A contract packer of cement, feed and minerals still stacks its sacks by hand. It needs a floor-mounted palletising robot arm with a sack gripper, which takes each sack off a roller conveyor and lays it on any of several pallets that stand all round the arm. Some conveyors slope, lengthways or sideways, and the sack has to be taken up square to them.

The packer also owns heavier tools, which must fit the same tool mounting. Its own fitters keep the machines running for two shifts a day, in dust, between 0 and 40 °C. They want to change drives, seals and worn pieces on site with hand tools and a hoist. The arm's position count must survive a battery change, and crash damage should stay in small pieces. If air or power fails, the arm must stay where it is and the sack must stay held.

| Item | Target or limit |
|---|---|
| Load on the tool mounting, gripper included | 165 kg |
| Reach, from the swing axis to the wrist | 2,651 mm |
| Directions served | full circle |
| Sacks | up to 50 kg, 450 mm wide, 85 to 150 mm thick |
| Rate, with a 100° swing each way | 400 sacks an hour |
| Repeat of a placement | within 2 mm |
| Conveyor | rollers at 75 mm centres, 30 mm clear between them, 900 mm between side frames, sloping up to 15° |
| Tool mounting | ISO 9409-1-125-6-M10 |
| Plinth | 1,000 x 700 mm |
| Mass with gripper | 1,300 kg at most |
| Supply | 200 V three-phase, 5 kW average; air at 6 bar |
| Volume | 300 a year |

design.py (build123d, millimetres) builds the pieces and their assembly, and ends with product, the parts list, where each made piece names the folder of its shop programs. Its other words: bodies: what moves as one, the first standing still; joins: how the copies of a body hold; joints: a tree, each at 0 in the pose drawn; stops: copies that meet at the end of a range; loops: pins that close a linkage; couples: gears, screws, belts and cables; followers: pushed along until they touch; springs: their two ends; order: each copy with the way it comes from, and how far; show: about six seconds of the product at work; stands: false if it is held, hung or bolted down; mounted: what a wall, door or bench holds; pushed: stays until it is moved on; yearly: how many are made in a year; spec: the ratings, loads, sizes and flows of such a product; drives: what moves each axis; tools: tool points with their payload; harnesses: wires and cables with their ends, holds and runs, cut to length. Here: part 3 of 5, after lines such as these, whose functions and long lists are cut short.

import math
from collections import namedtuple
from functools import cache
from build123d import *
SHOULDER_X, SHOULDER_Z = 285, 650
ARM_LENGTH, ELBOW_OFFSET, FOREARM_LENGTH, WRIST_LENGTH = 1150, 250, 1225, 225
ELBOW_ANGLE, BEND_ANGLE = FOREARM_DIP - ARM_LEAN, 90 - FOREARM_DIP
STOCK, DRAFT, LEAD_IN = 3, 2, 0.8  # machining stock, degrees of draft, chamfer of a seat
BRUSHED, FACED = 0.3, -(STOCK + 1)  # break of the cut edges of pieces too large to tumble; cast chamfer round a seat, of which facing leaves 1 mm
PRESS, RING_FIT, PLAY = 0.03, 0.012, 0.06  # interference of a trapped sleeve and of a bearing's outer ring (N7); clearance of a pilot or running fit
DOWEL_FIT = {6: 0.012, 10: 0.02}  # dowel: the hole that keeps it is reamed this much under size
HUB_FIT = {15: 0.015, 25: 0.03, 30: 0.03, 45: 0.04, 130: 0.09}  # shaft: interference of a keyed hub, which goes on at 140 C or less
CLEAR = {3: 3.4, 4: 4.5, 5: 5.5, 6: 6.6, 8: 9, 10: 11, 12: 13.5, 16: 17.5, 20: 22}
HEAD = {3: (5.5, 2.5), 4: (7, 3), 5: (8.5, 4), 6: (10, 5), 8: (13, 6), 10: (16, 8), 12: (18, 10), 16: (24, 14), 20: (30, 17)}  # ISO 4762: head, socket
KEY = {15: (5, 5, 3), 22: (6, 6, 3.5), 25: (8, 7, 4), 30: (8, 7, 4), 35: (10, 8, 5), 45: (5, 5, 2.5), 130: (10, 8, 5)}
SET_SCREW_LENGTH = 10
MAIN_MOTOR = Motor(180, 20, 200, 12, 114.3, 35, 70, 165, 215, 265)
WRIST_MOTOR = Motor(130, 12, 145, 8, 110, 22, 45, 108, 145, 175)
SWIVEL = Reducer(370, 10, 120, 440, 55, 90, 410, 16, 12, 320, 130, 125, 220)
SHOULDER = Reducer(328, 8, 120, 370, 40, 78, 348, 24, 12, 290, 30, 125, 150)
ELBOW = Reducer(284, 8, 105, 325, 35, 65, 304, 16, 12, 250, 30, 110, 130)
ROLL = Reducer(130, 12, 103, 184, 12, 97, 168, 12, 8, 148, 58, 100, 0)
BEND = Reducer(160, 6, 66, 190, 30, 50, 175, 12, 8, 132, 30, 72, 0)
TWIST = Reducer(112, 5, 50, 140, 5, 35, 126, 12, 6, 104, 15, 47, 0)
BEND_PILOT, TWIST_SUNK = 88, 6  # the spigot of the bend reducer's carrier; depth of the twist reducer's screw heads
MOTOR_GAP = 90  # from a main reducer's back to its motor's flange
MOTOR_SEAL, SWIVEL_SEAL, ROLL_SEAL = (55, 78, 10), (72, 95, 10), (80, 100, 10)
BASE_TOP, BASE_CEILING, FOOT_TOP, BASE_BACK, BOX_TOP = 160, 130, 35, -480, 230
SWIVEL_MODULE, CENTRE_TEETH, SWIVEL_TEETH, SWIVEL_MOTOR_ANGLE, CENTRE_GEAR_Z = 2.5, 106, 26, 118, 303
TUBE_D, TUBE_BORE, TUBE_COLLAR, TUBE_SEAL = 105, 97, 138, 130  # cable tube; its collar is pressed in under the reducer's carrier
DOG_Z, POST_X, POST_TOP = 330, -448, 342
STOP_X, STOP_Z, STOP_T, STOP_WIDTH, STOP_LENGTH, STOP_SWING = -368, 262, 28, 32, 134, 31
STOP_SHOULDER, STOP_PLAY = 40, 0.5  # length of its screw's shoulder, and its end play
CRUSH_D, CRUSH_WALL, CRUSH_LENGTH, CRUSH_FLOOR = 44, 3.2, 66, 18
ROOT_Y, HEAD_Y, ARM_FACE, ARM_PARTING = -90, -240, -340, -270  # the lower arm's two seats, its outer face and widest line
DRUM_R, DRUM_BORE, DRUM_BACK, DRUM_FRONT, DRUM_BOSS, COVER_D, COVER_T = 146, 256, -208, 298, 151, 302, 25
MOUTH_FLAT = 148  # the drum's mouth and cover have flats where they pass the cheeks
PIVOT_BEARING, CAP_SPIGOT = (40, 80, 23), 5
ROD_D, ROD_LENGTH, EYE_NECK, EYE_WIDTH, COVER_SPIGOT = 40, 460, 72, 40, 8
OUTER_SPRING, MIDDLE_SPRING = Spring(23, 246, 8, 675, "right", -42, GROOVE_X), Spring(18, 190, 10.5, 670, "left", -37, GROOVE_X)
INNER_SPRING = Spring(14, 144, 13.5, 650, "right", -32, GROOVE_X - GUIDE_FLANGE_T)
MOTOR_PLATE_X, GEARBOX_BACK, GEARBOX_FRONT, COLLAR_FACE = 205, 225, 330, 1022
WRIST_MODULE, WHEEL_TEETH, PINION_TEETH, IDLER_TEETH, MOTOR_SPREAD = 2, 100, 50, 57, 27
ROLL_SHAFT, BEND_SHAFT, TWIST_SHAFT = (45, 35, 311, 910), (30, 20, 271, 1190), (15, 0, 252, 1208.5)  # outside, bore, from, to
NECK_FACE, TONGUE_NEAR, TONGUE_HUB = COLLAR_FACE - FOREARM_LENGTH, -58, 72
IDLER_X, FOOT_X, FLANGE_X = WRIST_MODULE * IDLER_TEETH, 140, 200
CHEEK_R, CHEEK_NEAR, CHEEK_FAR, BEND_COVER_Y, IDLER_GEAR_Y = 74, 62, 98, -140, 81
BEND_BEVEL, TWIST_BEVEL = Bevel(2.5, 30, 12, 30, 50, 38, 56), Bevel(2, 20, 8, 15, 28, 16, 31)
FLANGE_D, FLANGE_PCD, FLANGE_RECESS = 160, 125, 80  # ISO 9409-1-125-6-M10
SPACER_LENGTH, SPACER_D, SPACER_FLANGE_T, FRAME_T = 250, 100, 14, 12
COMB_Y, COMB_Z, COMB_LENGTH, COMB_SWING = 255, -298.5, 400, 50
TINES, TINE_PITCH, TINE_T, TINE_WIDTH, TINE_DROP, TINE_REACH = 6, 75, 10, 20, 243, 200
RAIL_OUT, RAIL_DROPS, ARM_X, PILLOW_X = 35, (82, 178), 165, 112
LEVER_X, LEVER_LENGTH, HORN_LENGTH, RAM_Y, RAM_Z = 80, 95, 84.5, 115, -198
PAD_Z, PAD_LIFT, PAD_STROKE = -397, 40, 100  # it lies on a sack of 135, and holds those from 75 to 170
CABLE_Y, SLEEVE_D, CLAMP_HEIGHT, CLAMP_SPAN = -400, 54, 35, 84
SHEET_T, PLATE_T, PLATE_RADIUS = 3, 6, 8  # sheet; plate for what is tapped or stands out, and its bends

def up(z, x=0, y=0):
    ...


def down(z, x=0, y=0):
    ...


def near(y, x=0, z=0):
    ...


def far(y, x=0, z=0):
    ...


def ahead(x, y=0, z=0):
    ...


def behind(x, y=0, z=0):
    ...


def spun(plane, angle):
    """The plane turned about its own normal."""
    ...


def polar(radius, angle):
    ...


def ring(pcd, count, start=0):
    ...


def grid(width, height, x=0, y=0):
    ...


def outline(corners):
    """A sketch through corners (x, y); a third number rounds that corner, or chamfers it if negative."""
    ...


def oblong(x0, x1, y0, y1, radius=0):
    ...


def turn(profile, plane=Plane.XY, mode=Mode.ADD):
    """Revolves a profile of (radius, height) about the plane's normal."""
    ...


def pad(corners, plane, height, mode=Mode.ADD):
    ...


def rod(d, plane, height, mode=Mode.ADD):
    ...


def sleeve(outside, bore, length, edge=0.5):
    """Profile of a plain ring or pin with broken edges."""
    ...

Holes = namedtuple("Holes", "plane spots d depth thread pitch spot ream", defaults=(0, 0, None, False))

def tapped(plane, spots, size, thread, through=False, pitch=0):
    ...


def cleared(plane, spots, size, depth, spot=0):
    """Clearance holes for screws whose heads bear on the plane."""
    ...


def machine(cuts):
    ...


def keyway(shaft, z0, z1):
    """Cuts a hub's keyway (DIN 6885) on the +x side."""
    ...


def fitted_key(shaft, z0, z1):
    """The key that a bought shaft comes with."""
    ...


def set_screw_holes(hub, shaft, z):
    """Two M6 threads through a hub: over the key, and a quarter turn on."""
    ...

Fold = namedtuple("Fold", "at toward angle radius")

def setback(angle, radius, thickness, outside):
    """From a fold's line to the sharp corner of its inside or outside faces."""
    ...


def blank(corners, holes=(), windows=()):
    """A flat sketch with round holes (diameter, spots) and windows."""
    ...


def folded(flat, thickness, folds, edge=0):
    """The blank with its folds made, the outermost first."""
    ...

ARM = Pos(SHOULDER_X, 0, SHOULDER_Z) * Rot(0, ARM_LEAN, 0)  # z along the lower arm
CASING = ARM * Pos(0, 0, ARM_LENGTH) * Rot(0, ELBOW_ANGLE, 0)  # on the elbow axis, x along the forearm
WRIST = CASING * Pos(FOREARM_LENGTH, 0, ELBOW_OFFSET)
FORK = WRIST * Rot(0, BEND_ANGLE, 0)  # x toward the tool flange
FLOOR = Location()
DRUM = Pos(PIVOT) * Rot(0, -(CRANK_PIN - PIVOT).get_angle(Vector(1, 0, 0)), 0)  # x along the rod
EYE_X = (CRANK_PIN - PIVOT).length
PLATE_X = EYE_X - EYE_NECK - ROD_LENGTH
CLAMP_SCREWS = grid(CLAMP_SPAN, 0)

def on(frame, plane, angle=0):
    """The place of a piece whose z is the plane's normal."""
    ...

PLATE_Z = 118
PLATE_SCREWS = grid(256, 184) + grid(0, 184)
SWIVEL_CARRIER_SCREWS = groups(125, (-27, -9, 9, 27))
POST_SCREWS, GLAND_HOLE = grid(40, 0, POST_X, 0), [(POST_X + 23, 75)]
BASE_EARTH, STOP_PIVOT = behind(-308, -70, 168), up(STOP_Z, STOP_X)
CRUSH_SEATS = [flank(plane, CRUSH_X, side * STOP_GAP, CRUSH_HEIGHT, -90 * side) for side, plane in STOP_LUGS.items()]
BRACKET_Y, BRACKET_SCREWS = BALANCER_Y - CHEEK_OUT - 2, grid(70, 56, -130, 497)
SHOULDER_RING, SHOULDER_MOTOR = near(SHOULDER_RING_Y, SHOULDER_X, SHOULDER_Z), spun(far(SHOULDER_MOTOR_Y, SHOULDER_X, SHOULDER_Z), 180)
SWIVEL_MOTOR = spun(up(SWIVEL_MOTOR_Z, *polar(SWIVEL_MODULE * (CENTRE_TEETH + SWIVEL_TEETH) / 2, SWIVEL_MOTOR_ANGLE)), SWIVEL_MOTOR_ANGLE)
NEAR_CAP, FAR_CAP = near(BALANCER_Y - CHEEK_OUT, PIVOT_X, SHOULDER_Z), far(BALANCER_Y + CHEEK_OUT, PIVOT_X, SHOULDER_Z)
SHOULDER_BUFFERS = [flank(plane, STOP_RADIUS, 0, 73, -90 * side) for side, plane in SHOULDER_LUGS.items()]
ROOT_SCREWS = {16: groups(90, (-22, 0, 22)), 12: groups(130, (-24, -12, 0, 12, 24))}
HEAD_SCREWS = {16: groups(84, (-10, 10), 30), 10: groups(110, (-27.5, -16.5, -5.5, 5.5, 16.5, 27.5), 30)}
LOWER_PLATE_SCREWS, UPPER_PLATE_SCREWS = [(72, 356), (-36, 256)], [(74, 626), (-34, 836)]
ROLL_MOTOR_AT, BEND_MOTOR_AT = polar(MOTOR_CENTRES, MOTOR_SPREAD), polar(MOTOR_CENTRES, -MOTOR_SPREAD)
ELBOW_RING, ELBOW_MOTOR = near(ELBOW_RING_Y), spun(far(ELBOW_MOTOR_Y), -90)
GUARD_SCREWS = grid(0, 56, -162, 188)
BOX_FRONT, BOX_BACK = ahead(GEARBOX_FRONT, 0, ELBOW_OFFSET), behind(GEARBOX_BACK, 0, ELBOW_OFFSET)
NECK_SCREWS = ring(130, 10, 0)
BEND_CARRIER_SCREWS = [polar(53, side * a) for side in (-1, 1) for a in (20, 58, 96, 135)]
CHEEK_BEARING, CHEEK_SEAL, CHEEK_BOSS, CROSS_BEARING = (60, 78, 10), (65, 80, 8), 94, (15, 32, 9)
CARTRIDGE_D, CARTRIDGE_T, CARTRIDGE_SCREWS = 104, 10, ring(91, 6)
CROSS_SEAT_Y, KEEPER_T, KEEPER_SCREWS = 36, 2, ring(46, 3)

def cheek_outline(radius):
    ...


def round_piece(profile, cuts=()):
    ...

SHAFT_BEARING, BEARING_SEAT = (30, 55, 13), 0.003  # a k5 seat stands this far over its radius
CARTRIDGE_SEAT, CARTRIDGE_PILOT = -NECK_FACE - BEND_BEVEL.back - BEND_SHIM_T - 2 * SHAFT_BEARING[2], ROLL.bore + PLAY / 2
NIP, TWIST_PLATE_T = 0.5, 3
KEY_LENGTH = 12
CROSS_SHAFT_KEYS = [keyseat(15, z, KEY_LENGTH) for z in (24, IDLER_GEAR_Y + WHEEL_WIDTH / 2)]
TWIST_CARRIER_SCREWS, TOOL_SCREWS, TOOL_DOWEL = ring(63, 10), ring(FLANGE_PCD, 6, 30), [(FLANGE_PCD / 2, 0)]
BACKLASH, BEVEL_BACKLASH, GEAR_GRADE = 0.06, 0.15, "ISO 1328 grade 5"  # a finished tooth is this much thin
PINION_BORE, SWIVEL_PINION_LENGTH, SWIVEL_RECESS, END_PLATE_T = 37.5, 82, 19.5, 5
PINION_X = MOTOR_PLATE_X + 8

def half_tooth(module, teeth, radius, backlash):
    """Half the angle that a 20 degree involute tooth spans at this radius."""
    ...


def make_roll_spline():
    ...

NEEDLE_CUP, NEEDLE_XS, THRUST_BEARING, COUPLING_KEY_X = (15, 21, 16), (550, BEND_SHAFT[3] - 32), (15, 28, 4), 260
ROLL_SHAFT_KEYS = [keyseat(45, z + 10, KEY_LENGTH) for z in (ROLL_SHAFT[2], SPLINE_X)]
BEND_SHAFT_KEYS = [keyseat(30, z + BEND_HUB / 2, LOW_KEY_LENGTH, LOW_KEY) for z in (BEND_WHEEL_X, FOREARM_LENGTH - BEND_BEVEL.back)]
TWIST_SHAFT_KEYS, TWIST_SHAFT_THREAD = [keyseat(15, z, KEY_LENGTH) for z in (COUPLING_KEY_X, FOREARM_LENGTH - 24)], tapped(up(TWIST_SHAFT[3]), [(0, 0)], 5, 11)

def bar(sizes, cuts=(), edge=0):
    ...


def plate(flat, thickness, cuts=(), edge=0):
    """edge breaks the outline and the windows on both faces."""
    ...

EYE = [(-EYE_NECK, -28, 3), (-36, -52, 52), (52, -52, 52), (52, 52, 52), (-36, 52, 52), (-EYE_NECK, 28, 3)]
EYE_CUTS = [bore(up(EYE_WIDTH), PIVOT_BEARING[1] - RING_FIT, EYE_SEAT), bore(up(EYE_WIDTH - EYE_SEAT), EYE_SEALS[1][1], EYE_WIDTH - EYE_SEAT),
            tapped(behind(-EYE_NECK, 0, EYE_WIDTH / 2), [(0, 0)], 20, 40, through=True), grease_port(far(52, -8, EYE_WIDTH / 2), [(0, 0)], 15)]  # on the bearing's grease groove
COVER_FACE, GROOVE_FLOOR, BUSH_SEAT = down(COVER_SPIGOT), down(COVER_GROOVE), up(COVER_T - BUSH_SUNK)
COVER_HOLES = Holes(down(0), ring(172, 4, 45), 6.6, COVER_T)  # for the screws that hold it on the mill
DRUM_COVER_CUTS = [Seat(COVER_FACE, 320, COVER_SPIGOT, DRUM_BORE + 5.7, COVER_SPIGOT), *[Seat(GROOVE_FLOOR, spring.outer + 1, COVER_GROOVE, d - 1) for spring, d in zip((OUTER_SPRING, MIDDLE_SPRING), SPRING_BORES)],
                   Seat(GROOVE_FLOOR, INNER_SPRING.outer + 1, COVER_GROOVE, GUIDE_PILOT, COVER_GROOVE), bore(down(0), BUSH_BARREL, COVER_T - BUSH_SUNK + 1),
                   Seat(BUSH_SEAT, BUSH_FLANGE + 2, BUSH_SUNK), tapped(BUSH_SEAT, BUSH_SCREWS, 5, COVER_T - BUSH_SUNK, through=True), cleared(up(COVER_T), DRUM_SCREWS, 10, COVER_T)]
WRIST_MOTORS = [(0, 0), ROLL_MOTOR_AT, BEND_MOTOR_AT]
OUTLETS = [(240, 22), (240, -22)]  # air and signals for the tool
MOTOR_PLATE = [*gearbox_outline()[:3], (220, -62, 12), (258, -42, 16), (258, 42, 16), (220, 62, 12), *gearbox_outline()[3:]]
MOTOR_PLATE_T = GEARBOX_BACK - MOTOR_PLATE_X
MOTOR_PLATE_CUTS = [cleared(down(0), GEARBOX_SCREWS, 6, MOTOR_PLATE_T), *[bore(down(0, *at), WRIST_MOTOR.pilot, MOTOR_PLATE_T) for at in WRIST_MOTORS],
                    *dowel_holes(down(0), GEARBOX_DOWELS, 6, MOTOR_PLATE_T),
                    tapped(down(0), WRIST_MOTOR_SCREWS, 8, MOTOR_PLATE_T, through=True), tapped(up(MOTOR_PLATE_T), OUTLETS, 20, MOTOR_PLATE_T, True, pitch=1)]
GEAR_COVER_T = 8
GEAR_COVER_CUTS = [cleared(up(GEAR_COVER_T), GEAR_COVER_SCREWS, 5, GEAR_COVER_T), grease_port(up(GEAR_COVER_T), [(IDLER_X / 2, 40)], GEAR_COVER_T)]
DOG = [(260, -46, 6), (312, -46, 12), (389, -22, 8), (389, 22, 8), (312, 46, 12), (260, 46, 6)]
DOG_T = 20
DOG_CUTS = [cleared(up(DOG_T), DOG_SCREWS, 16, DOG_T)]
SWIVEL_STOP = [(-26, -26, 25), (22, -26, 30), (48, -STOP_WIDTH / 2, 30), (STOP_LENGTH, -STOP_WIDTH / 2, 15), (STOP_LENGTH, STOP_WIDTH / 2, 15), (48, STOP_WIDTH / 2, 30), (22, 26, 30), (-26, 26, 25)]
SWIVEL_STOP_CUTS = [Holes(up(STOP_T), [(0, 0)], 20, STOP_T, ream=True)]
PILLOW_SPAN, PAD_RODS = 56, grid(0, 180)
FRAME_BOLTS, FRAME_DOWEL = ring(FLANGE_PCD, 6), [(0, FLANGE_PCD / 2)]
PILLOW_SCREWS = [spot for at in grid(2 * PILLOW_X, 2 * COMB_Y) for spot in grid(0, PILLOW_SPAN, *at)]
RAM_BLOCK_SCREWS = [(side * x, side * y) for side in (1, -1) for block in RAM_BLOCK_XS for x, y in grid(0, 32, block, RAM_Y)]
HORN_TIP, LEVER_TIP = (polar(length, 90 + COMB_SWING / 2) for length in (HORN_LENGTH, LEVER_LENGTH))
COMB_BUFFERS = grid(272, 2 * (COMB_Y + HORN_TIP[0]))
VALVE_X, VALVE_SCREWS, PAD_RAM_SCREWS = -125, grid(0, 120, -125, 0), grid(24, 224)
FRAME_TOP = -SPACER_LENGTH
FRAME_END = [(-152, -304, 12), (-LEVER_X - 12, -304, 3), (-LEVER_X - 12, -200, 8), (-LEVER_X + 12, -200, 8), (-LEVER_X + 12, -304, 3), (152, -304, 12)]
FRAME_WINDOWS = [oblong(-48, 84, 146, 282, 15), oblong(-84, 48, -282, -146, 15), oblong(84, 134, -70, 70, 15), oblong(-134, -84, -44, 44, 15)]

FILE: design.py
FRAME_CUTS = [cleared(up(FRAME_T), FRAME_BOLTS + PILLOW_SCREWS, 10, FRAME_T), tapped(up(FRAME_T), COMB_BUFFERS, 8, FRAME_T, through=True),
              Holes(up(FRAME_T), FRAME_DOWEL, 10 - DOWEL_FIT[10], FRAME_T, ream=True), cleared(up(FRAME_T), RAM_BLOCK_SCREWS + VALVE_SCREWS + PAD_RAM_SCREWS, 6, FRAME_T)]
ARM_T, LEVER_T, RAM_BLOCK_T = 20, 12, 12
COMB_ARM = [(-RAIL_OUT, -196, 3), (-6, -196, 8), (6, -60, 60), (38, -8, 30), (-24, 98, 15), (-58, 84, 15), (-RAIL_OUT, 20, 60)]
HUB_SCREWS = {thickness: tapped(ahead(33, 0, thickness / 2), [(0, 0)], 6, 21.5, through=True) for thickness in (ARM_T, LEVER_T)}  # a set screw bears on each key
COMB_ARM_CUTS = [Holes(up(ARM_T), [(0, 0)], 25 - HUB_FIT[25], ARM_T, ream=True), HUB_SCREWS[ARM_T], Holes(up(ARM_T), [HORN_TIP], 16 - PRESS, ARM_T, ream=True),
                 tapped(behind(-RAIL_OUT, 0, ARM_T / 2), [(-drop, 0) for drop in RAIL_DROPS], 6, 17)]
LEVER = [(-26, -28, 24), (LEVER_LENGTH + 14, -13, 12), (LEVER_LENGTH + 14, 13, 12), (-26, 28, 24)]
LEVER_CUTS = [Holes(up(LEVER_T), [(0, 0)], 25 - HUB_FIT[25], LEVER_T, ream=True), HUB_SCREWS[LEVER_T], Holes(up(LEVER_T), [LEVER_TIP], 12.1, LEVER_T, ream=True)]
RAM_HEIGHT = RAM_Z - FRAME_TOP
RAM_BLOCK = [(-25, 0), (25, 0), (25, 26, 10), (16, RAM_HEIGHT + 18, 14), (-16, RAM_HEIGHT + 18, 14), (-25, 26, 10)]
RAM_BLOCK_CUTS = [Holes(up(RAM_BLOCK_T), [(0, RAM_HEIGHT)], 16, RAM_BLOCK_T, ream=True), tapped(near(0, 0, RAM_BLOCK_T / 2), grid(32, 0), 6, 15)]


def disc(d, holes=()):
    with BuildSketch() as flat:
        Circle(d / 2)
        for hole, spots in holes:
            with Locations(*spots):
                Circle(hole / 2, mode=Mode.SUBTRACT)
    return flat.sketch.face()


def make_swivel_end_plate():
    return plate(disc(43, [(CLEAR[MAIN_MOTOR.screw], [(0, 0)])]), END_PLATE_T)


def make_wrist_end_plate():
    return plate(disc(29, [(CLEAR[WRIST_MOTOR.screw], [(0, 0)])]), END_PLATE_T)


def make_bend_end_plate():
    return plate(disc(38, [(CLEAR[8], [(0, 0)])]), END_PLATE_T)


def make_twist_end_plate():
    return plate(disc(20, [(CLEAR[5], [(0, 0)])]), TWIST_PLATE_T)


WARNING_T = 2


def make_warning_plate():
    """Lies under a screw of the shoulder's and the elbow's motor; its marking says that the joint must be locked first."""
    return plate(blank(oblong(89, 124, -46, 46, 10), [(CLEAR[MAIN_MOTOR.screw], [(MAIN_MOTOR.pcd / 2, 0)])]), WARNING_T)


def make_bearing_keeper():
    return plate(disc(63, [(28, [(0, 0)]), (CLEAR[4], KEEPER_SCREWS)]), KEEPER_T)  # takes the thrust of a twist bevel


def make_rod_eye():
    return plate(outline(EYE), EYE_WIDTH, EYE_CUTS)


def drum_cover_flat():
    with BuildSketch() as flat:
        Circle(COVER_D / 2)
        Rectangle(2 * MOUTH_FLAT, COVER_D + 2, mode=Mode.INTERSECT)
    return flat.sketch.face()


def make_drum_cover():
    return plate(drum_cover_flat(), COVER_T, [COVER_HOLES, *DRUM_COVER_CUTS], BRUSHED)


def make_motor_plate():
    return plate(outline(MOTOR_PLATE), MOTOR_PLATE_T, MOTOR_PLATE_CUTS, BRUSHED)


def make_gear_cover():
    return plate(outline(cheek_outline(CHEEK_R)), GEAR_COVER_T, GEAR_COVER_CUTS)


def make_swivel_dog():
    return plate(outline(DOG), DOG_T, DOG_CUTS)


def make_swivel_stop():
    return plate(outline(SWIVEL_STOP), STOP_T, SWIVEL_STOP_CUTS)


def gripper_frame_flat():
    return blank(FRAME_END + [(-x, -y, r) for x, y, r in FRAME_END], [(FLANGE_RECESS + 0.2, [(0, 0)]), (19, PAD_RODS)], FRAME_WINDOWS)


def make_gripper_frame():
    return plate(gripper_frame_flat(), FRAME_T, FRAME_CUTS, BRUSHED)


def make_comb_arm():
    with BuildPart() as arm:
        add(plate(outline(COMB_ARM), ARM_T, COMB_ARM_CUTS))
        keyway(25, 0, ARM_T)
    return arm.part


def comb_lever_flat():
    return outline(LEVER).rotate(Axis.Z, 90 + COMB_SWING / 2)


def make_comb_lever():
    with BuildPart() as lever:
        add(plate(comb_lever_flat(), LEVER_T, LEVER_CUTS))
        keyway(25, 0, LEVER_T)
    return lever.part


def make_ram_block():
    return plate(outline(RAM_BLOCK), RAM_BLOCK_T, RAM_BLOCK_CUTS)


# ================================================================ sheet metal
def bent(flat, thickness, folds, cuts=(), edge=0):
    with BuildPart() as piece:
        add(folded(flat, thickness, folds, edge))
        machine(cuts)
    return piece.part


# Connector plate, seen from behind with y down
POWER_SOCKET, ENCODER_SOCKET, AIR_INLET, USER_SOCKET, BOARD_AT, BATTERY_AT = (0, 60), (0, 0), (-95, 56), (95, 56), (-58, -55), (56, -55)
SOCKET_SCREWS = [spot for at in (POWER_SOCKET, ENCODER_SOCKET) for spot in grid(130, 32, *at)]  # heavy-duty housing, size 24 B
BOARD_SIZE, BOARD_HOLES, BOARD_T, BOARD_STAND = (70, 40), grid(60, 30), 1.6, 6
BATTERY_SCREWS, EARTH_SCREW = grid(72, 0, *BATTERY_AT), [(-98, 4)]
HATCH_SCREWS, GASKET_T, GASKET_SET = grid(222, 44, 0, BOARD_AT[1]), 6, 4  # the gasket's thickness free and squeezed
CONNECTOR_PLATE_CUTS = [tapped(up(PLATE_T), SOCKET_SCREWS + HATCH_SCREWS, 4, PLATE_T, through=True), tapped(up(PLATE_T), [AIR_INLET, USER_SOCKET], 20, PLATE_T, True, pitch=1),
                        tapped(up(PLATE_T), EARTH_SCREW, 6, PLATE_T, through=True)]
BATTERY_COVER_CUTS = [tapped(up(PLATE_T), BATTERY_SCREWS, 4, PLATE_T, through=True), Holes(up(PLATE_T, *BOARD_AT), BOARD_HOLES, 4.2, PLATE_T)]
PANEL_OUTLINE = oblong(-139, 139, -103, 103, 12)


def connector_plate_flat():
    return blank(PANEL_OUTLINE, [(CLEAR[6], PLATE_SCREWS)],
                 [oblong(-102, 102, -79, -31, 4), *[oblong(x - 56, x + 56, y - 18, y + 18, 3) for x, y in (POWER_SOCKET, ENCODER_SOCKET)]])


def make_connector_plate():
    return plate(connector_plate_flat(), PLATE_T, CONNECTOR_PLATE_CUTS)


def plate_gasket_flat():
    return blank(PANEL_OUTLINE, [(CLEAR[6], PLATE_SCREWS)], [oblong(-116, 116, -82, 82, 16)])


def make_plate_gasket():
    return plate(plate_gasket_flat(), GASKET_T)


def battery_cover_flat():
    return blank(oblong(-119, 119, -85, -24, 6), [(CLEAR[4], HATCH_SCREWS)])


def make_battery_cover():
    """Comes off with the battery and its board, while the connector plate stays."""
    return plate(battery_cover_flat(), PLATE_T, BATTERY_COVER_CUTS)


def make_battery_board():
    return plate(blank(oblong(-BOARD_SIZE[0] / 2, BOARD_SIZE[0] / 2, -BOARD_SIZE[1] / 2, BOARD_SIZE[1] / 2), [(3.2, BOARD_HOLES)]), BOARD_T)


# The post of the swivel's overrun switch: a channel on its side
POST_T, POST_RADIUS, POST_WEB_Y = 5, 6, -45
POST_SETBACK = setback(90, POST_RADIUS, POST_T, True)
POST_FOLDS = [Fold((0, POST_WEB_Y + 3 * POST_SETBACK - (POST_TOP - BOX_TOP)), -90, 90, POST_RADIUS), Fold((0, POST_WEB_Y + POST_SETBACK), -90, 90, POST_RADIUS)]
SWITCH_SCREWS = grid(20, 0, 2, -12)
POST_CUTS = [tapped(up(POST_TOP - BOX_TOP), SWITCH_SCREWS, 5, POST_T, through=True)]


def switch_post_flat():
    return blank(oblong(-35, 35, POST_FOLDS[0].at[1] - 45, 20, 4), [(CLEAR[8], [(x - POST_X, y) for x, y in POST_SCREWS])])


def make_switch_post():
    return bent(switch_post_flat(), POST_T, POST_FOLDS, POST_CUTS)


# The two cable plates on the lower arm, each with a lip turned in along its top
LOWER_CLAMP, UPPER_CLAMP = (4, 317), (6, 782)
LOWER_PLATE, UPPER_PLATE = oblong(-58, 86, 235, 386, 4), oblong(-48, 88, 611, 876, 4)


def cable_plate_flat(corners, screws, clamp):
    return blank(corners, [(CLEAR[6], screws + grid(CLAMP_SPAN, 0, *clamp))])

def cable_plate_folds(corners):
    return [Fold((0, corners[2][1] - 14), 90, -90, SHEET_T)]


def make_lower_cable_plate():
    return bent(cable_plate_flat(LOWER_PLATE, LOWER_PLATE_SCREWS, LOWER_CLAMP), SHEET_T, cable_plate_folds(LOWER_PLATE))


def make_upper_cable_plate():
    return bent(cable_plate_flat(UPPER_PLATE, UPPER_PLATE_SCREWS, UPPER_CLAMP), SHEET_T, cable_plate_folds(UPPER_PLATE))


# The turret's cable bracket steps outward to pass in front of the harness
GUARD_Y = CABLE_Y - CLAMP_HEIGHT
STEP_X, STEP_ANGLE, STEP = -58, 45, BRACKET_Y - GUARD_Y
STEP_SLOPE = STEP / math.sin(math.radians(STEP_ANGLE))
STEP_IN, STEP_OUT = (setback(STEP_ANGLE, PLATE_RADIUS, PLATE_T, outside) for outside in (False, True))
BRACKET_FOLDS = [Fold((STEP_X + STEP_SLOPE - 2 * STEP_OUT - STEP_IN, 490), 0, -STEP_ANGLE, PLATE_RADIUS), Fold((STEP_X - STEP_OUT, 490), 0, STEP_ANGLE, PLATE_RADIUS)]
BRACKET_CLAMP = spun(down(STEP, 138, 432), 48)
CABLE_BRACKET_CUTS = [tapped(BRACKET_CLAMP, CLAMP_SCREWS, 6, PLATE_T, through=True)]


def cable_bracket_flat():
    gain = STEP_SLOPE - STEP / math.tan(math.radians(STEP_ANGLE)) - 2 * (STEP_IN + STEP_OUT)
    shield = [(10, 464, 4), (45, 440, 4), (45, 376, 4), (160, 376, 4), (192, 398, 4), (198, 424, 4), (114, 484, 4), (114, 537, 4), (-4, 537, 4), (-4, 516, 2)]
    return blank([(-78, 516, 2), (-78, 542, 4), (-176, 542, 4), (-176, 454, 4), (-78, 454, 4), (-78, 464, 2), *[(x + gain, z, r) for x, z, r in shield]],
                 [(CLEAR[6], BRACKET_SCREWS + [(93 + gain, 445), (110 + gain, 450)])])


def make_cable_bracket():
    return bent(cable_bracket_flat(), PLATE_T, BRACKET_FOLDS, CABLE_BRACKET_CUTS, BRUSHED)


# The elbow's cable guard turns in by two folds and is screwed to the gearbox's front
GUARD_CORNER = 256
GUARD_SLOPE, GUARD_SETBACK = (GEARBOX_FRONT - GUARD_CORNER) * math.sqrt(2), setback(45, PLATE_RADIUS, PLATE_T, False)
GUARD_FOLDS = [Fold((GUARD_CORNER + GUARD_SLOPE - 3 * GUARD_SETBACK, 190), 0, -45, PLATE_RADIUS), Fold((GUARD_CORNER - GUARD_SETBACK, 190), 0, -45, PLATE_RADIUS)]
GUARD_CLAMP = spun(down(0, 180, 172), 60)
GUARD_CUTS = [tapped(GUARD_CLAMP, CLAMP_SCREWS, 6, PLATE_T, through=True)]


def cable_guard_flat():
    along = lambda y: GUARD_FOLDS[0].at[0] - GUARD_SETBACK + y - (GUARD_Y + GEARBOX_FRONT - GUARD_CORNER)
    return blank([(121, 205, 4), (165, 133, 4), (210, 124, 4), (244, 142, 4), (along(-140), 142, 4), (along(-140), 236, 4), (168, 236, 4)],
                 [(CLEAR[8], [(along(y), z) for y, z in GUARD_SCREWS]), (CLEAR[6], [(228, 159)])])


def make_cable_guard():
    return bent(cable_guard_flat(), PLATE_T, GUARD_FOLDS, GUARD_CUTS, BRUSHED)


PAD_SCREWS = grid(0, 110)
PAD_FOLDS = [Fold(polar(150, side), side, 90, 4) for side in (0, 180)]


def sack_pad_flat():
    return blank(oblong(-172, 172, -190, 190, 8), [(CLEAR[6], PAD_SCREWS)])


def make_sack_pad():
    return bent(sack_pad_flat(), SHEET_T, PAD_FOLDS, edge=BRUSHED)


def fitted(spring):
    return spring.front - PLATE_X - spring.seat


def coil(spring):
    return bar((spring.outer, spring.outer - 2 * spring.wire, 0, fitted(spring)))


def make_outer_spring():
    return coil(OUTER_SPRING)


def make_middle_spring():
    return coil(MIDDLE_SPRING)


def make_inner_spring():
    return coil(INNER_SPRING)


# A tine's x runs down from the comb's shaft; the fold turns its tip under the sack
TINE_RADIUS = 20
TINE_FOLDS = [Fold((TINE_DROP - setback(90, TINE_RADIUS, TINE_T, True), 0), 0, 90, TINE_RADIUS)]
TINE_CUTS = [tapped(down(0), [(drop, 0) for drop in RAIL_DROPS], 6, TINE_T, through=True)]


def tine_flat():
    end, half = TINE_DROP + TINE_REACH - 2 * setback(90, TINE_RADIUS, TINE_T, True), TINE_WIDTH / 2
    return outline([(66, -half, 2), (end, -half, 9), (end, half, 9), (66, half, 2)])


def make_tine():
    return bent(tine_flat(), TINE_T, TINE_FOLDS, TINE_CUTS)


# ================================================================ bought servo motors: flange on z = 0, shaft toward -z
def octagon(across, corner):
    return oblong(-across / 2, across / 2, -across / 2, across / 2, -corner)


def motor_sockets(motor):
    """Mouths of the angled power and encoder sockets, which face -y."""
    if motor is MAIN_MOTOR:
        return (motor.square / 2 + 22, -22, motor.brake - 24), (motor.square / 2 - 16, -22, motor.length - 22)
    return (17, -18, motor.length + 15), (-17, -18, motor.length + 15)


def socket(mouth, d):
    x, y, z = mouth
    rod(d, far(y, x, z), 12)
    pad(oblong(-d / 2 - 6, d / 2 + 1, -d / 2 - 1, d / 2 + 6, 3), far(y + 8, x, z), d)


@cache
def make_motor_stator(motor):
    half, body = motor.square / 2, motor.pcd - 2 * HEAD[motor.screw][0] + 8
    with BuildPart() as stator:
        pad(octagon(motor.square, motor.square / 11), Plane.XY, motor.flange)
        rod(motor.pilot - PLAY, down(0), 4)
        pad(octagon(body, body * 0.29), Plane.XY, motor.stator)
        for side in range(4):  # cooling fins
            for y in (-0.3, -0.15, 0, 0.15, 0.3):
                pad(oblong(body / 2 - 1, half, half * y - 2, half * y + 2), spun(up(motor.flange), 90 * side), motor.stator - motor.flange - 8)
        neck, seat, gap, back = motor.shaft / 2 + 3, motor.shaft / 2 + 16.5, motor.square * 0.26 + 0.8, motor.stator
        turn([(0, -4), (neck, -4), (neck, 12), (seat, 12), (seat, 24), (gap, 24), (gap, back - 14), (seat, back - 14), (seat, back - 2), (neck, back - 2), (neck, back), (0, back)],
             mode=Mode.SUBTRACT)
        machine([cleared(up(motor.flange), ring(motor.pcd, 4, 45), motor.screw, motor.flange)])
    return stator.part


def shaft_thread(motor):
    return [tapped(down(-motor.reach), [(0, 0)], motor.screw, 2 * motor.screw + 4)]


@cache
def make_motor_rotor(motor):
    """Keyed shaft, magnet drum, brake disc and encoder disc."""
    shaft, journal, drum, lining = (motor.shaft - 0.01) / 2, (motor.shaft + 5) / 2, motor.square * 0.26, motor.stator + 6
    with BuildPart() as rotor:
        turn([(0, -motor.reach), (shaft, -motor.reach, -1), (shaft, -8), (journal, -8), (journal, 24.1), (journal + 4, 24.1), (journal + 4, 32), (drum, 32), (drum, motor.stator - 22),
              (journal + 4, motor.stator - 22), (journal + 4, motor.stator - 14.1), (journal, motor.stator - 14.1), (journal, lining), (drum, lining), (drum, lining + 5),
              (6, lining + 5), (6, motor.brake + 10), (22, motor.brake + 10), (22, motor.brake + 12), (0, motor.brake + 12)])
        fitted_key(motor.shaft, 3 - motor.reach, -16)
        machine(shaft_thread(motor))
    return rotor.part


def make_motor_bearing(motor):
    return make_ring(motor.shaft + 33 - PLAY, motor.shaft + 5 + PLAY, 12)


@cache
def make_motor_brake(motor):
    body = motor.pcd - 2 * HEAD[motor.screw][0] + 8
    with BuildPart() as brake:
        pad(octagon(body, body * 0.29), up(motor.stator), motor.brake - motor.stator)
        chamfer(brake.faces().sort_by(Axis.Z)[-1].edges(), 4)
        rod(motor.square * 0.52 + 4, up(motor.stator), 11.4, Mode.SUBTRACT)
        rod(16, up(motor.stator), motor.brake, Mode.SUBTRACT)
        if motor is MAIN_MOTOR:
            socket(motor_sockets(motor)[0], 40)
    return brake.part


@cache
def make_motor_encoder(motor):
    r = motor.square * 0.34
    with BuildPart() as encoder:
        turn([(r - 8, motor.brake), (r, motor.brake), (r - 1, motor.length, 6), (0, motor.length), (0, motor.brake + 14), (r - 8, motor.brake + 14)])
        power, signal = motor_sockets(motor)
        socket(signal, 21)
        if motor is WRIST_MOTOR:
            socket(power, 24)
    return encoder.part


# ================================================================ bought cycloidal reducers: output face on z = 0; teeth are left off
RING_PINS, MAIN_BEARING_WIDTH, CARRIER_FLANGE = 40, 18, 34


def cage(reducer):
    """Where the room for the discs starts and ends, between the carrier's flanges."""
    return (CARRIER_FLANGE, reducer.length - 28) if reducer.cranks else (reducer.length * 0.42, reducer.length * 0.72)


@cache
def make_reducer_case(reducer):
    r, (low, high) = reducer.carrier / 2, cage(reducer)
    with BuildPart() as case:
        rod(reducer.flange, up(reducer.flange_from), reducer.flange_to - reducer.flange_from)
        chamfer(case.edges().filter_by(GeomType.CIRCLE), 1)
        rod(reducer.case, up(reducer.start), reducer.end - reducer.start)
        if reducer.cranks:
            first, last = low - MAIN_BEARING_WIDTH, high + MAIN_BEARING_WIDTH
            wall = [(r + 0.1, 0), (r + 0.1, first), (r + 11, first), (r + 11, low), (r + 2, low), (r + 2, high), (r + 11, high), (r + 11, last), (r + 2, last), (r + 2, reducer.end)]
        else:
            back = min(r, reducer.case / 2 - 4) + PLAY / 2
            wall = [(r + PLAY / 2, 0), (r + PLAY / 2, low), (r - 5, low), (r - 5, high), (back, high), (back, reducer.end)]
        turn([(0, 0), *wall, (0, reducer.end)], mode=Mode.SUBTRACT)
        if reducer.cranks:
            add([Solid.make_cylinder(4, high - low, up(low, *at)) for at in ring(2 * r + 4, RING_PINS, 2)])
        machine([cleared(up(reducer.flange_to), ring(reducer.pcd, reducer.count), reducer.screw, reducer.flange_to - reducer.flange_from)])
        if reducer is TWIST:
            machine([Holes(down(reducer.flange_from), ring(reducer.pcd, reducer.count), 11, TWIST_SUNK)])
    return case.part


CARRIER_HOLES = {
    SWIVEL: [tapped(down(0), SWIVEL_CARRIER_SCREWS, 16, 27)],
    SHOULDER: [tapped(down(0), spots, size, 26) for size, spots in ROOT_SCREWS.items()],
    ELBOW: [tapped(down(0), spots, size, 26) for size, spots in HEAD_SCREWS.items()],
    ROLL: [tapped(down(0), NECK_SCREWS, 10, 18), tapped(down(0), CARTRIDGE_SCREWS, 6, 13)],
    BEND: [cleared(up(BEND.length - 10), BEND_CARRIER_SCREWS, 10, BEND.length - 10, spot=10)],
    TWIST: [tapped(spun(down(0), 90), TWIST_CARRIER_SCREWS, 8, 18)]}
INPUT_ENDS = {BEND: tapped(down(TONGUE_NEAR + BEND_BEVEL.front + NIP), [(0, 0)], 8, 18), TWIST: tapped(up(FLANGE_X - IDLER_X - TWIST_BEVEL.front - NIP), [(0, 0)], 5, 11)}


def cranks(reducer):
    return ring(reducer.cranks, 3, 60)


@cache
def make_reducer_carrier(reducer):
    r, hole, (low, high) = reducer.carrier / 2, (reducer.bore + PLAY) / 2, cage(reducer)
    with BuildPart() as carrier:
        if reducer.cranks:
            first, last, race = low - MAIN_BEARING_WIDTH - PLAY, high + MAIN_BEARING_WIDTH + PLAY, r - 4 - PLAY / 2
            turn([(hole, 0), (r, 0, -1), (r, first), (race, first), (race, low), (hole, low)])
            turn([(hole, high), (race, high), (race, last), (r, last), (r, reducer.length), (hole, reducer.length)])
            add([Solid.make_cylinder(22, high - low, up(low, *at)) for at in ring(reducer.cranks, 3)])
            machine([Holes(up(reducer.length), cranks(reducer), 30, reducer.length - low + 2)])
        else:
            back = min(r, reducer.case / 2 - 4)
            turn([(hole, 0), (r, 0, -0.5), (r, low - PLAY), (r - 6, low - PLAY), (r - 6, high + PLAY), (back, high + PLAY), (back, reducer.length), (hole, reducer.length),
                  (hole, high), (hole + 5, high), (hole + 5, low), (hole, low)])
        if reducer is BEND:
            turn([(34, 0), (BEND_PILOT / 2, 0), (BEND_PILOT / 2, -4, -0.5), (34, -4)])
        machine(CARRIER_HOLES[reducer])
    return carrier.part


@cache
def make_reducer_bearing(reducer):
    return round_piece(sleeve(reducer.carrier + 22, reducer.carrier - 8, MAIN_BEARING_WIDTH))


def disc_thickness(reducer):
    low, high = cage(reducer)
    return (high - low) / 2 - 1.5


@cache
def make_reducer_disc(reducer):
    lobes, r = RING_PINS - 1, reducer.carrier / 2 - 4.5
    wave = [polar(r + (0, 2, 0, -2)[k % 4], 90 * k / lobes) for k in range(4 * lobes + 1)]
    rim = Face(Wire([Edge.make_three_point_arc(*wave[k:k + 3]) for k in range(0, 4 * lobes, 2)]))
    top = up(disc_thickness(reducer))
    return plate(rim, top.origin.Z, [Holes(top, spots, d, top.origin.Z) for spots, d in (([(0, 0)], reducer.bore + 8), (ring(reducer.cranks, 6), 52))])


@cache
def make_reducer_crank(reducer):
    (low, high), planet = cage(reducer), (reducer.cranks - reducer.bore) / 2 - 0.5
    return round_piece([(0, low - 2), (15, low - 2), (15, low + 1), (26, low + 1), (26, high - 1), (15, high - 1), (15, reducer.length + 2), (planet, reducer.length + 2),
                        (planet, reducer.length + 14), (0, reducer.length + 14)])


@cache
def make_reducer_input(reducer):
    r, end = reducer.bore / 2, reducer.length
    with BuildPart() as gear:
        if reducer is SWIVEL:  # a hollow sun round the cable tube
            turn(sleeve(reducer.bore, TUBE_D + 4, 72), up(end - 32))
            for z in (end - 29.9, end + 0.1):
                turn(sleeve(reducer.bore + 6, TUBE_D + 4, 1.8, 0), up(z))
            fitted_key(reducer.bore, end + 20, end + 38)
        elif reducer.cranks:  # a socket for the motor's shaft
            mouth, floor = end + MOTOR_GAP - 8, end + MOTOR_GAP - MAIN_MOTOR.reach
            turn([(6.5, end - 28), (r, end - 28), (r, end + 15), (MOTOR_SEAL[0] / 2, end + 15), (MOTOR_SEAL[0] / 2, mouth, -1), (17.5, mouth), (17.5, floor), (6.5, floor)])
            keyway(MAIN_MOTOR.shaft, floor, mouth)
        elif reducer is ROLL:  # hollow, with a splined socket
            floor, hub = COLLAR_FACE - ROLL_SHAFT[3] - 3, ROLL_SEAL[0] / 2
            turn([(17, 10), (r, 10), (r, end + 1), (hub, end + 1), (hub, floor + 27, -2), (17, floor + 27)])
            turn(sleeve(reducer.bore + 8, reducer.bore - 8, cage(reducer)[1] - cage(reducer)[0] - 0.2, 0), up(cage(reducer)[0] + 0.1))
            teeth = Face(make_roll_spline().faces().sort_by(Axis.Z)[0].outer_wire())
            extrude(Pos(0, 0, floor) * teeth.scale(1.003), 27, dir=(0, 0, 1), mode=Mode.SUBTRACT)
            turn([(0, floor + 24), (29, floor + 24), (34, floor + 27), (0, floor + 27)], mode=Mode.SUBTRACT)
        else:  # a shaft for a bevel gear
            nose = INPUT_ENDS[reducer].plane.origin.Z
            z0, z1, key = (nose, end + 8, nose + 2) if reducer is BEND else (4, nose, nose - 1.5 - KEY_LENGTH)
            turn(sleeve(reducer.bore, 0, z1 - z0), up(z0))
            rod(reducer.bore + 8, up(cage(reducer)[0] + 0.1), cage(reducer)[1] - cage(reducer)[0] - 0.2)
            shoulder, length = (up(TONGUE_NEAR + BEND_BEVEL.back), 1.8) if reducer is BEND else (down(FLANGE_X - IDLER_X - TWIST_BEVEL.back), 5)
            rod(reducer.bore + 6, shoulder, length)
            fitted_key(reducer.bore, key, key + KEY_LENGTH)
            machine([INPUT_ENDS[reducer]])
    return gear.part


BEVEL_SCREW_Z = BEND_BEVEL.back - 7
BEVEL_THREADS = set_screw_holes(BEND_BEVEL.hub, BEND_BEVEL.bore, BEVEL_SCREW_Z)


@cache
def make_bevel(bevel):
    """A straight mitre gear with its apex at the origin."""
    m, cone = bevel.module, bevel.module * bevel.teeth / math.sqrt(2)
    inner = 1 - bevel.face / cone
    at = lambda height, scale=1.0: ((cone + height) * scale / math.sqrt(2), (cone - height) * scale / math.sqrt(2))
    side = [(h, 180 / bevel.teeth - math.sqrt(2) * half_tooth(m, bevel.teeth * math.sqrt(2), cone + h, BEVEL_BACKLASH)) for h in (-1.25 * m, -0.7 * m, -0.35 * m, 0, 0.5 * m, 1.1 * m)]
    corners = [(*polar(at(h)[0], 180 / bevel.teeth + a), at(h)[1]) for h, a in side + [(h, -a) for h, a in side[::-1]]]
    middle = Vector(*polar(1, 180 / bevel.teeth), 1).normalized()
    section = lambda reach: Wire.make_polygon([Vector(p) * (reach / Vector(p).dot(middle)) for p in corners])
    gap = Solid.make_loft([section(cone - bevel.face - 2), section(cone + 2)], ruled=True)
    with BuildPart() as gear:
        toe, heel = at(-1.5 * m, inner), at(-2.2 * m)
        face = [(20, bevel.front), (20, toe[1] + 3), (toe[0] - 1, toe[1] + 3)] if bevel is BEND_BEVEL else [(toe[0] - 1, bevel.front)]  # recessed for a circlip or end plate
        turn([(bevel.bore / 2, bevel.front), *face, toe, at(m, inner), at(m), heel, (bevel.hub / 2, heel[1]), (bevel.hub / 2, bevel.back), (bevel.bore / 2, bevel.back)])
        with PolarLocations(0, bevel.teeth):
            add(gap, mode=Mode.SUBTRACT)
        keyway(bevel.bore, bevel.front - 1, bevel.back)
        if bevel is BEND_BEVEL:
            machine(BEVEL_THREADS)
    return gear.part


# ================================================================ bought standard parts
@cache
def make_screw(size, length):
    head, key = HEAD[size]
    with BuildPart() as screw:
        turn([(0, -length), (size / 2, -length, -min(0.6, 0.12 * size)), (size / 2, 0), (head / 2, 0), (head / 2, size, -0.09 * size), (0, size)])
        pad(ring(key / math.cos(math.pi / 6), 6), up(0.45 * size), size, Mode.SUBTRACT)
    return screw.part


@cache
def make_set_screw():
    """ISO 4026 M6 x 10."""
    with BuildPart() as screw:
        turn([(0, -SET_SCREW_LENGTH), (3, -SET_SCREW_LENGTH, -1), (3, 0, -0.5), (0, 0)])
        pad(ring(3.46, 6), down(0), 3.5, Mode.SUBTRACT)
    return screw.part


@cache
def make_lock_nut(size):
    """ISO 7040."""
    flats, hexagon, height = {6: (10, 5.2, 7), 10: (16, 8.4, 11.4)}[size]
    with BuildPart() as nut:
        pad(ring(flats / math.cos(math.pi / 6), 6), Plane.XY, hexagon)
        turn([(0, 0), (0.47 * flats, 0), (0.47 * flats, hexagon), (0.4 * flats, height), (0, height)])
        rod(size, Plane.XY, height, Mode.SUBTRACT)
    return nut.part


def make_circlip(outside, inside, thickness):
    with BuildPart() as clip:
        turn(sleeve(outside, inside, thickness, 0))
        pad(oblong(0, outside, -inside / 10, inside / 10), Plane.XY, thickness, Mode.SUBTRACT)
    return clip.part


CLEVIS_WIDTH, E_CLIP_T = 26, 1.1


def make_clevis_pin():
    r, groove = (12 - PLAY) / 2, CLEVIS_WIDTH + 0.3
    return round_piece([(0, -3), (8, -3, -0.5), (8, 0), (r, 0), (r, groove), (4.5, groove), (4.5, groove + E_CLIP_T + 0.05), (r, groove + E_CLIP_T + 0.05), (r, 30, -0.5), (0, 30)])


def make_e_clip():
    """DIN 6799, for a groove of 9."""
    with BuildPart() as clip:
        turn(sleeve(18.5, 9, E_CLIP_T, 0))
        pad(oblong(0, 10, -3.9, 3.9), Plane.XY, E_CLIP_T, Mode.SUBTRACT)
    return clip.part


@cache
def make_ring(outside, inside, width):
    return bar((outside, inside, 0, width))


def make_thrust_bearing():
    shaft, outside, width = THRUST_BEARING
    return make_ring(outside, shaft + PLAY, width - 0.03)


def race(bearing):
    return bearing[0] + 0.32 * (bearing[1] - bearing[0])


def make_inner_ring(bearing):
    return make_ring(race(bearing), bearing[0] - (0.005 if bearing[0] < 20 else 0.012), bearing[2])  # a bore lies under its nominal size


@cache
def make_outer_ring(bearing):
    return round_piece([(race(bearing) / 2 + 0.02, 0), (bearing[1] / 2, 0, -0.3), (bearing[1] / 2, bearing[2], -0.3), (race(bearing) / 2 + 0.02, bearing[2])])


@cache
def make_lip_seal(shaft, outside, width):
    r, rim, wall = shaft / 2, outside / 2 + PRESS, (outside - shaft) / 8  # its rubber case is over size, to grip the seat
    return round_piece([(r, 1), (r + wall, 0), (r + wall, width - 2), (rim - wall, width - 2), (rim - wall, 0), (rim, 0), (rim, width), (r + wall / 2, width), (r, 2)])


@cache
def make_key(key, length):
    """DIN 6885 A, with the shaft's surface on z = 0."""
    width, height, seat = key
    with BuildPart() as piece:
        with BuildSketch(up(-seat)):
            SlotOverall(length, width)
        extrude(amount=height)
    return piece.part


@cache
def make_dowel(d, length):
    return round_piece(sleeve(d, 0, length, d / 10))


def make_stud(size, length):
    return bar((size, 0, -length, 0))


@cache
def make_grease_plug():
    with BuildPart() as plug:
        turn([(0, -7), (5, -7, -0.5), (5, 0), (7, 0), (7, 3), (0, 3)])
        pad(ring(11.5, 6), up(3), 6)
    return plug.part


@cache
def make_buffer(d, height):
    return round_piece([(0, -10), (4, -10), (4, 0), (d / 2, 0), (d / 2, height, 3), (0, height)])


def make_shoulder_screw():
    """ISO 7379 20 x 40, with the foot of its shoulder on z = 0."""
    with BuildPart() as screw:
        turn([(0, -22), (8, -22, -1), (8, 0), (10 - PLAY / 2, 0), (10 - PLAY / 2, STOP_SHOULDER), (15, STOP_SHOULDER), (15, STOP_SHOULDER + 14, -1), (0, STOP_SHOULDER + 14)])
        pad(ring(11.55, 6), up(STOP_SHOULDER + 6), 8, Mode.SUBTRACT)
    return screw.part


COUPLING_THREADS = set_screw_holes(40, 15, COUPLING_KEY_X - PINION_X)


def make_coupling():
    """The motor's keyed shaft slides in, with 1 mm to spare for the forearm's growth."""
    with BuildPart() as coupling:
        turn([(11, 1), (20, 1, -1), (20, 54, -1), (7.5, 54), (7.5, 38), (11, 38)])
        keyway(22, 0, 38)
        keyway(15, 38, 54)
        machine(COUPLING_THREADS)
    return coupling.part


@cache
def make_cable_clamp(bundle):
    """A two-screw clamp on z = 0; the harness runs along y."""
    with BuildPart() as clamp:
        pad(oblong(-CLAMP_SPAN / 2 - 9, CLAMP_SPAN / 2 + 9, -14, 14, 4), Plane.XY, 6)
        pad(oblong(-12, 12, -14, 14), Plane.XY, CLAMP_HEIGHT)
        rod(bundle + 7, far(-16, 0, CLAMP_HEIGHT), 32)
        rod(bundle, far(-16, 0, CLAMP_HEIGHT), 32, Mode.SUBTRACT)
        machine([cleared(up(6), CLAMP_SCREWS, 6, 6)])
    return clamp.part


LINER_T, CLIP_HEIGHT, CLIP_BORE = 3, 12, 15


def make_clamp_liner(bundle):
    """A split rubber grommet whose lips cover the clamp's edges."""
    r, seat, lip = bundle / 2, bundle / 2 + LINER_T, bundle / 2 + 2 * LINER_T
    return round_piece([(r, -19, 2), (lip, -19), (lip, -16), (seat, -16), (seat, 16), (lip, 16), (lip, 19), (r, 19, 2)])


@cache
def make_hose_clip():
    """A ring on an M6 stud; the hose runs along y."""
    with BuildPart() as clip:
        turn([(0, -7), (3, -7), (3, 0), (6, 0), (6, 5), (0, 5)])
        rod(CLIP_BORE + 5, far(-7, 0, CLIP_HEIGHT), 14)
        rod(CLIP_BORE, far(-7, 0, CLIP_HEIGHT), 14, Mode.SUBTRACT)
    return clip.part


@cache
def make_panel_socket():
    with BuildPart() as housing:
        pad(oblong(-70, 70, -21.5, 21.5, 4), Plane.XY, 5)
        pad(oblong(-60, 60, -21.5, 21.5, 5), Plane.XY, 29)
        pad(oblong(-55, 55, -17, 17, 3), down(0), 17)
        pad(oblong(-55, 55, -17, 17, 3), up(12), 17, Mode.SUBTRACT)
        machine([cleared(up(5), grid(130, 32), 4, 5)])
    return housing.part


BULKHEAD_THREAD, GLAND_BORE = 24, 4.5


def make_cable_gland():
    with BuildPart() as gland:
        turn([(0, -8), (8, -8), (8, 0), (9, 0), (9, 22, 5), (0, 22)])
        pad(ring(23, 6), Plane.XY, 5)
        turn([(0, -8), (5, -8), (5, 4), (GLAND_BORE / 2, 6), (GLAND_BORE / 2, 18), (4, 22), (0, 22)], mode=Mode.SUBTRACT)
    return gland.part


@cache
def make_bulkhead(passage):
    """A fitting that screws into a plate, M20 x 1."""
    with BuildPart() as fitting:
        turn(sleeve(20, passage, 20 + BULKHEAD_THREAD), up(-BULKHEAD_THREAD))
        pad(ring(27, 6), Plane.XY, 6)
        if passage:
            rod(passage, Plane.XY, 6, Mode.SUBTRACT)
    return fitting.part


def make_battery():
    with BuildPart() as pack:
        pad(oblong(-42, 42, -8, 8, 3), Plane.XY, 3)
        pad(oblong(-28, 28, -18, 18, 4), Plane.XY, 19)
        machine([cleared(up(3), grid(72, 0), 4, 3)])
    return pack.part


def make_overrun_switch():
    with BuildPart() as switch:
        pad(oblong(-16, 53, -27, 3, 3), Plane.XY, 20)
        machine([cleared(up(20), SWITCH_SCREWS, 5, 20)])
    return switch.part


# ================================================================ bought parts of the gripper
PILLOW_HEIGHT = FRAME_TOP - FRAME_T - COMB_Z
RAM_PIVOT, RAM_PIN = Vector(-LEVER_X, RAM_Y, RAM_Z), Vector(-LEVER_X, LEVER_TIP[0] - COMB_Y, LEVER_TIP[1] + COMB_Z)
RAM_REACH, RAM_STROKE = (RAM_PIN - RAM_PIVOT).length, 80
RAM = Plane(RAM_PIVOT, (1, 0, 0), RAM_PIN - RAM_PIVOT)
RAM_PORTS, RAM_SWITCH = [(0, 64, z) for z in (0, -164)], (0, 38.5, -130)
PAD_RAM_HEIGHT = 75
PILLOW_THREADS = [tapped(far(PILLOW_HEIGHT), grid(PILLOW_SPAN, 0), 10, 15)]


@cache
def make_pillow_block():
    """UCPA205: the shaft lies along z, the tapped foot faces +y."""
    with BuildPart() as block:
        pad(oblong(-42, 42, PILLOW_HEIGHT - 12, PILLOW_HEIGHT), up(-19), 38)
        pad([(-38, PILLOW_HEIGHT), (-35, -35.5, 34), (35, -35.5, 34), (38, PILLOW_HEIGHT)], up(-12.5), 25)
        turn([(0, -20), (24, -20), (24, -8.55), (26.02, -8.55), (26.02, 8.55), (24, 8.55), (24, 20), (0, 20)], mode=Mode.SUBTRACT)
        machine(PILLOW_THREADS)
    return block.part


@cache
def make_pillow_insert():
    return round_piece([(12.5, -17), (17, -17), (17, -8.5), (26, -8.5), (26, 8.5), (17, 8.5), (17, 17), (12.5, 17)])


@cache
def make_ram_barrel():
    """The check valves across its ports keep the combs shut when the air fails; the switch reads both ends of the stroke."""
    with BuildPart() as barrel:
        turn([(0, -180), (37, -180, -2), (37, -148), (34.5, -148), (34.5, -22), (37, -22), (37, 18, -2), (0, 18)])
        rod(16 - PLAY, ahead(-51), 102)
        rod(24, ahead(-37.8), 75.6)
        for x, y, z in RAM_PORTS:
            rod(14, near(y, x, z), 32)
        pad(oblong(-10, 10, 48, 62, 2), up(-176), 188)
        pad(oblong(-5, 5, 33, 43, 1), up(RAM_SWITCH[2]), 104)
        turn([(0, -125.5), (31.5, -125.5), (31.5, -25), (10.03, -25), (10.03, 18), (0, 18)], mode=Mode.SUBTRACT)
        machine([Holes(down(-180), ring(52, 4, 45), 7, 10)])
    return barrel.part


@cache
def make_ram_piston():
    """Piston, long rod and clevis."""
    with BuildPart() as piston:
        turn([(0, -45.1), (31.45, -45.1), (31.45, -25.1), (10, -25.1), (10, RAM_REACH - 40), (0, RAM_REACH - 40)])
        pad(oblong(-CLEVIS_WIDTH / 2, CLEVIS_WIDTH / 2, -13, 13, 3), up(RAM_REACH - 48), 62)
        pad(oblong(-LEVER_T / 2 - 0.3, LEVER_T / 2 + 0.3, -14, 14), up(RAM_REACH - 28), 44, Mode.SUBTRACT)
        rod(12, ahead(-14, 0, RAM_REACH), 28, Mode.SUBTRACT)
    return piston.part


def make_pad_ram_body():
    """The guide block hangs from z = 0; the barrel rises into the spacer."""
    with BuildPart() as body:
        pad(oblong(-20, 20, -122, 122, 4), down(0), PAD_RAM_HEIGHT)
        rod(47, up(-PAD_RAM_HEIGHT), PAD_STROKE + 32)
        machine([Holes(down(-PAD_RAM_HEIGHT), [(0, 0), *PAD_RODS], 16 + PLAY, PAD_RAM_HEIGHT), tapped(up(0), PAD_RAM_SCREWS, 6, 16)])
        rod(40, up(14.9 - PAD_RAM_HEIGHT), PAD_STROKE + 10.2, Mode.SUBTRACT)
    return body.part


def make_pad_ram_slide():
    foot, piston = PAD_Z + SHEET_T - FRAME_TOP + FRAME_T, 15 - PAD_RAM_HEIGHT + PAD_STROKE - PAD_LIFT
    with BuildPart() as slide:
        pad(oblong(-20, 20, -105, 105, 4), up(foot), 12)
        rod(16, up(foot), piston - foot)
        for spot in PAD_RODS:
            rod(16, up(foot, *spot), piston + 40 - foot)
        rod(39.9, up(piston), 10)
        machine([tapped(down(foot), PAD_SCREWS, 6, 12, through=True)])
    return slide.part


VALVE_HEIGHT = 62
VALVE_PORTS = [(x, y, VALVE_HEIGHT + 8) for y in (-36, 0, 36) for x in (-10, 10)]


def make_valve_block():
    with BuildPart() as block:
        pad(oblong(-23, 23, -72, 72, 3), Plane.XY, 28)
        for y in (-36, 0, 36):
            pad(oblong(-22, 22, y - 15, y + 15, 3), Plane.XY, VALVE_HEIGHT)
        for x, y, z in VALVE_PORTS:
            rod(13, up(0, x, y), z)
        machine([tapped(down(0), grid(0, 120), 6, 16)])
    return block.part


# ================================================================ where things go
REDUCER_AT = {SWIVEL: on(FLOOR, up(BASE_TOP)), SHOULDER: on(ARM, far(ROOT_Y)), ELBOW: on(ARM, far(HEAD_Y, 0, ARM_LENGTH)),
              ROLL: on(WRIST, behind(NECK_FACE)), BEND: on(WRIST, near(TONGUE_NEAR)), TWIST: on(FORK, behind(FLANGE_X))}
CASE_AT = {**REDUCER_AT, SHOULDER: on(FLOOR, far(ROOT_Y, SHOULDER_X, SHOULDER_Z)), ELBOW: on(CASING, far(HEAD_Y)), BEND: on(FORK, near(TONGUE_NEAR))}
MAIN_MOTORS = [on(FLOOR, SWIVEL_MOTOR), on(FLOOR, SHOULDER_MOTOR), on(CASING, ELBOW_MOTOR)]
MAIN_ROTORS = [MAIN_MOTORS[0] * Rot(0, 0, 180 / SWIVEL_TEETH), *MAIN_MOTORS[1:]]
WARNING_PLATES = [on(place, up(MAIN_MOTOR.flange), -45) for place in MAIN_MOTORS[1:]]  # each under its motor's fourth screw
SMALL_MOTORS = [on(CASING, behind(MOTOR_PLATE_X, y, ELBOW_OFFSET + z), -90) for y, z in WRIST_MOTORS]
# Each shaft stands at the angle at which its teeth mesh
TWIST_PHASE = 180 / TWIST_BEVEL.teeth + BEND_ANGLE
BEND_PHASE = -MOTOR_SPREAD
ROLL_AXLE, BEND_AXLE, TWIST_AXLE = (on(CASING, ahead(0, 0, ELBOW_OFFSET), angle) for angle in (MOTOR_SPREAD, BEND_PHASE, TWIST_PHASE))
PINION_AXLES = [on(CASING, ahead(0, y, ELBOW_OFFSET + z), angle + 180 / PINION_TEETH) for (y, z), angle in ((ROLL_MOTOR_AT, MOTOR_SPREAD), (BEND_MOTOR_AT, BEND_PHASE))]
SMALL_ROTORS = [on(axle, down(MOTOR_PLATE_X)) for axle in (TWIST_AXLE, *PINION_AXLES)]
SWIVEL_PINION_AT = MAIN_ROTORS[0] * Pos(0, 0, -8 - SWIVEL_PINION_LENGTH)
END_PLATES = [on(SWIVEL_PINION_AT, down(SWIVEL_RECESS)), *[on(axle, up(PINION_X + PINION_BORE)) for axle in PINION_AXLES]]
KEEPERS = [on(WRIST, far(TONGUE_HUB)), on(FORK, far(TONGUE_HUB, IDLER_X))]
BEND_INPUT = on(WRIST, near(0), 180 / BEND_BEVEL.teeth + BEND_PHASE)
CROSS_AXLES = [on(FORK, far(0, x)) for x in (0, IDLER_X)]
TWIST_INPUT = on(FORK, ahead(IDLER_X), 180 / TWIST_BEVEL.teeth)
ROD_EYE = on(DRUM, near(EYE_WIDTH / 2, EYE_X))
PIVOT_BEARINGS = [*[on(FLOOR, cap.offset(-CAP_SPIGOT - PIVOT_BEARING[2])) for cap in (NEAR_CAP, FAR_CAP)], on(DRUM, near(PIVOT_BEARING[2] / 2, EYE_X))]
SHAFT_BEARINGS = [ROLL_AXLE * Pos(0, 0, COLLAR_FACE + CARTRIDGE_SEAT + k * SHAFT_BEARING[2]) for k in (0, 1)]
BEND_BEVELS, TWIST_BEVELS = [on(BEND_AXLE, down(FOREARM_LENGTH)), BEND_INPUT], [on(TWIST_AXLE, down(FOREARM_LENGTH)), *CROSS_AXLES, TWIST_INPUT]
BEND_PLATE, TWIST_PLATES = on(BEND_INPUT, down(BEND_BEVEL.front)), [on(bevel, down(TWIST_BEVEL.front)) for bevel in TWIST_BEVELS]
CROSS_BEARINGS = [axle * Pos(0, 0, y) for axle in CROSS_AXLES for y in (CROSS_SEAT_Y, TONGUE_HUB - CROSS_BEARING[2])]
KEYS = [on(axle, cut.plane.offset(KEY[15][2] - cut.depth))
        for axle, cuts in ((ROLL_AXLE, ROLL_SHAFT_KEYS), (TWIST_AXLE, TWIST_SHAFT_KEYS), (CROSS_AXLES[0], CROSS_SHAFT_KEYS), (CROSS_AXLES[1], CROSS_SHAFT_KEYS)) for cut in cuts]

LOW_KEYS = [on(BEND_AXLE, cut.plane) for cut in BEND_SHAFT_KEYS]
COVER = on(DRUM, ahead(DRUM_FRONT - COVER_SPIGOT))
BUSH = on(COVER, BUSH_SEAT)
PANEL = on(FLOOR, behind(BASE_BACK - GASKET_SET, 0, PLATE_Z))
HATCH = on(PANEL, up(PLATE_T))
BOARD = on(HATCH, down(-BOARD_STAND, *BOARD_AT))
EARTHS = [on(FLOOR, BASE_EARTH), on(PANEL, down(0, *EARTH_SCREW[0]))]
STOP_BUFFERS = [on(FLOOR, plane) for plane in [seat.offset(CRUSH_LENGTH) for seat in CRUSH_SEATS] + SHOULDER_BUFFERS]
BULKHEADS = [*[on(PANEL, up(PLATE_T, *at)) for at in (AIR_INLET, USER_SOCKET)], *[on(CASING, ahead(GEARBOX_BACK, y, ELBOW_OFFSET + z)) for y, z in OUTLETS]]
GLAND = Pos(*GLAND_HOLE[0], BOX_TOP - STOCK)
TUBE = on(CASING, BOX_FRONT)
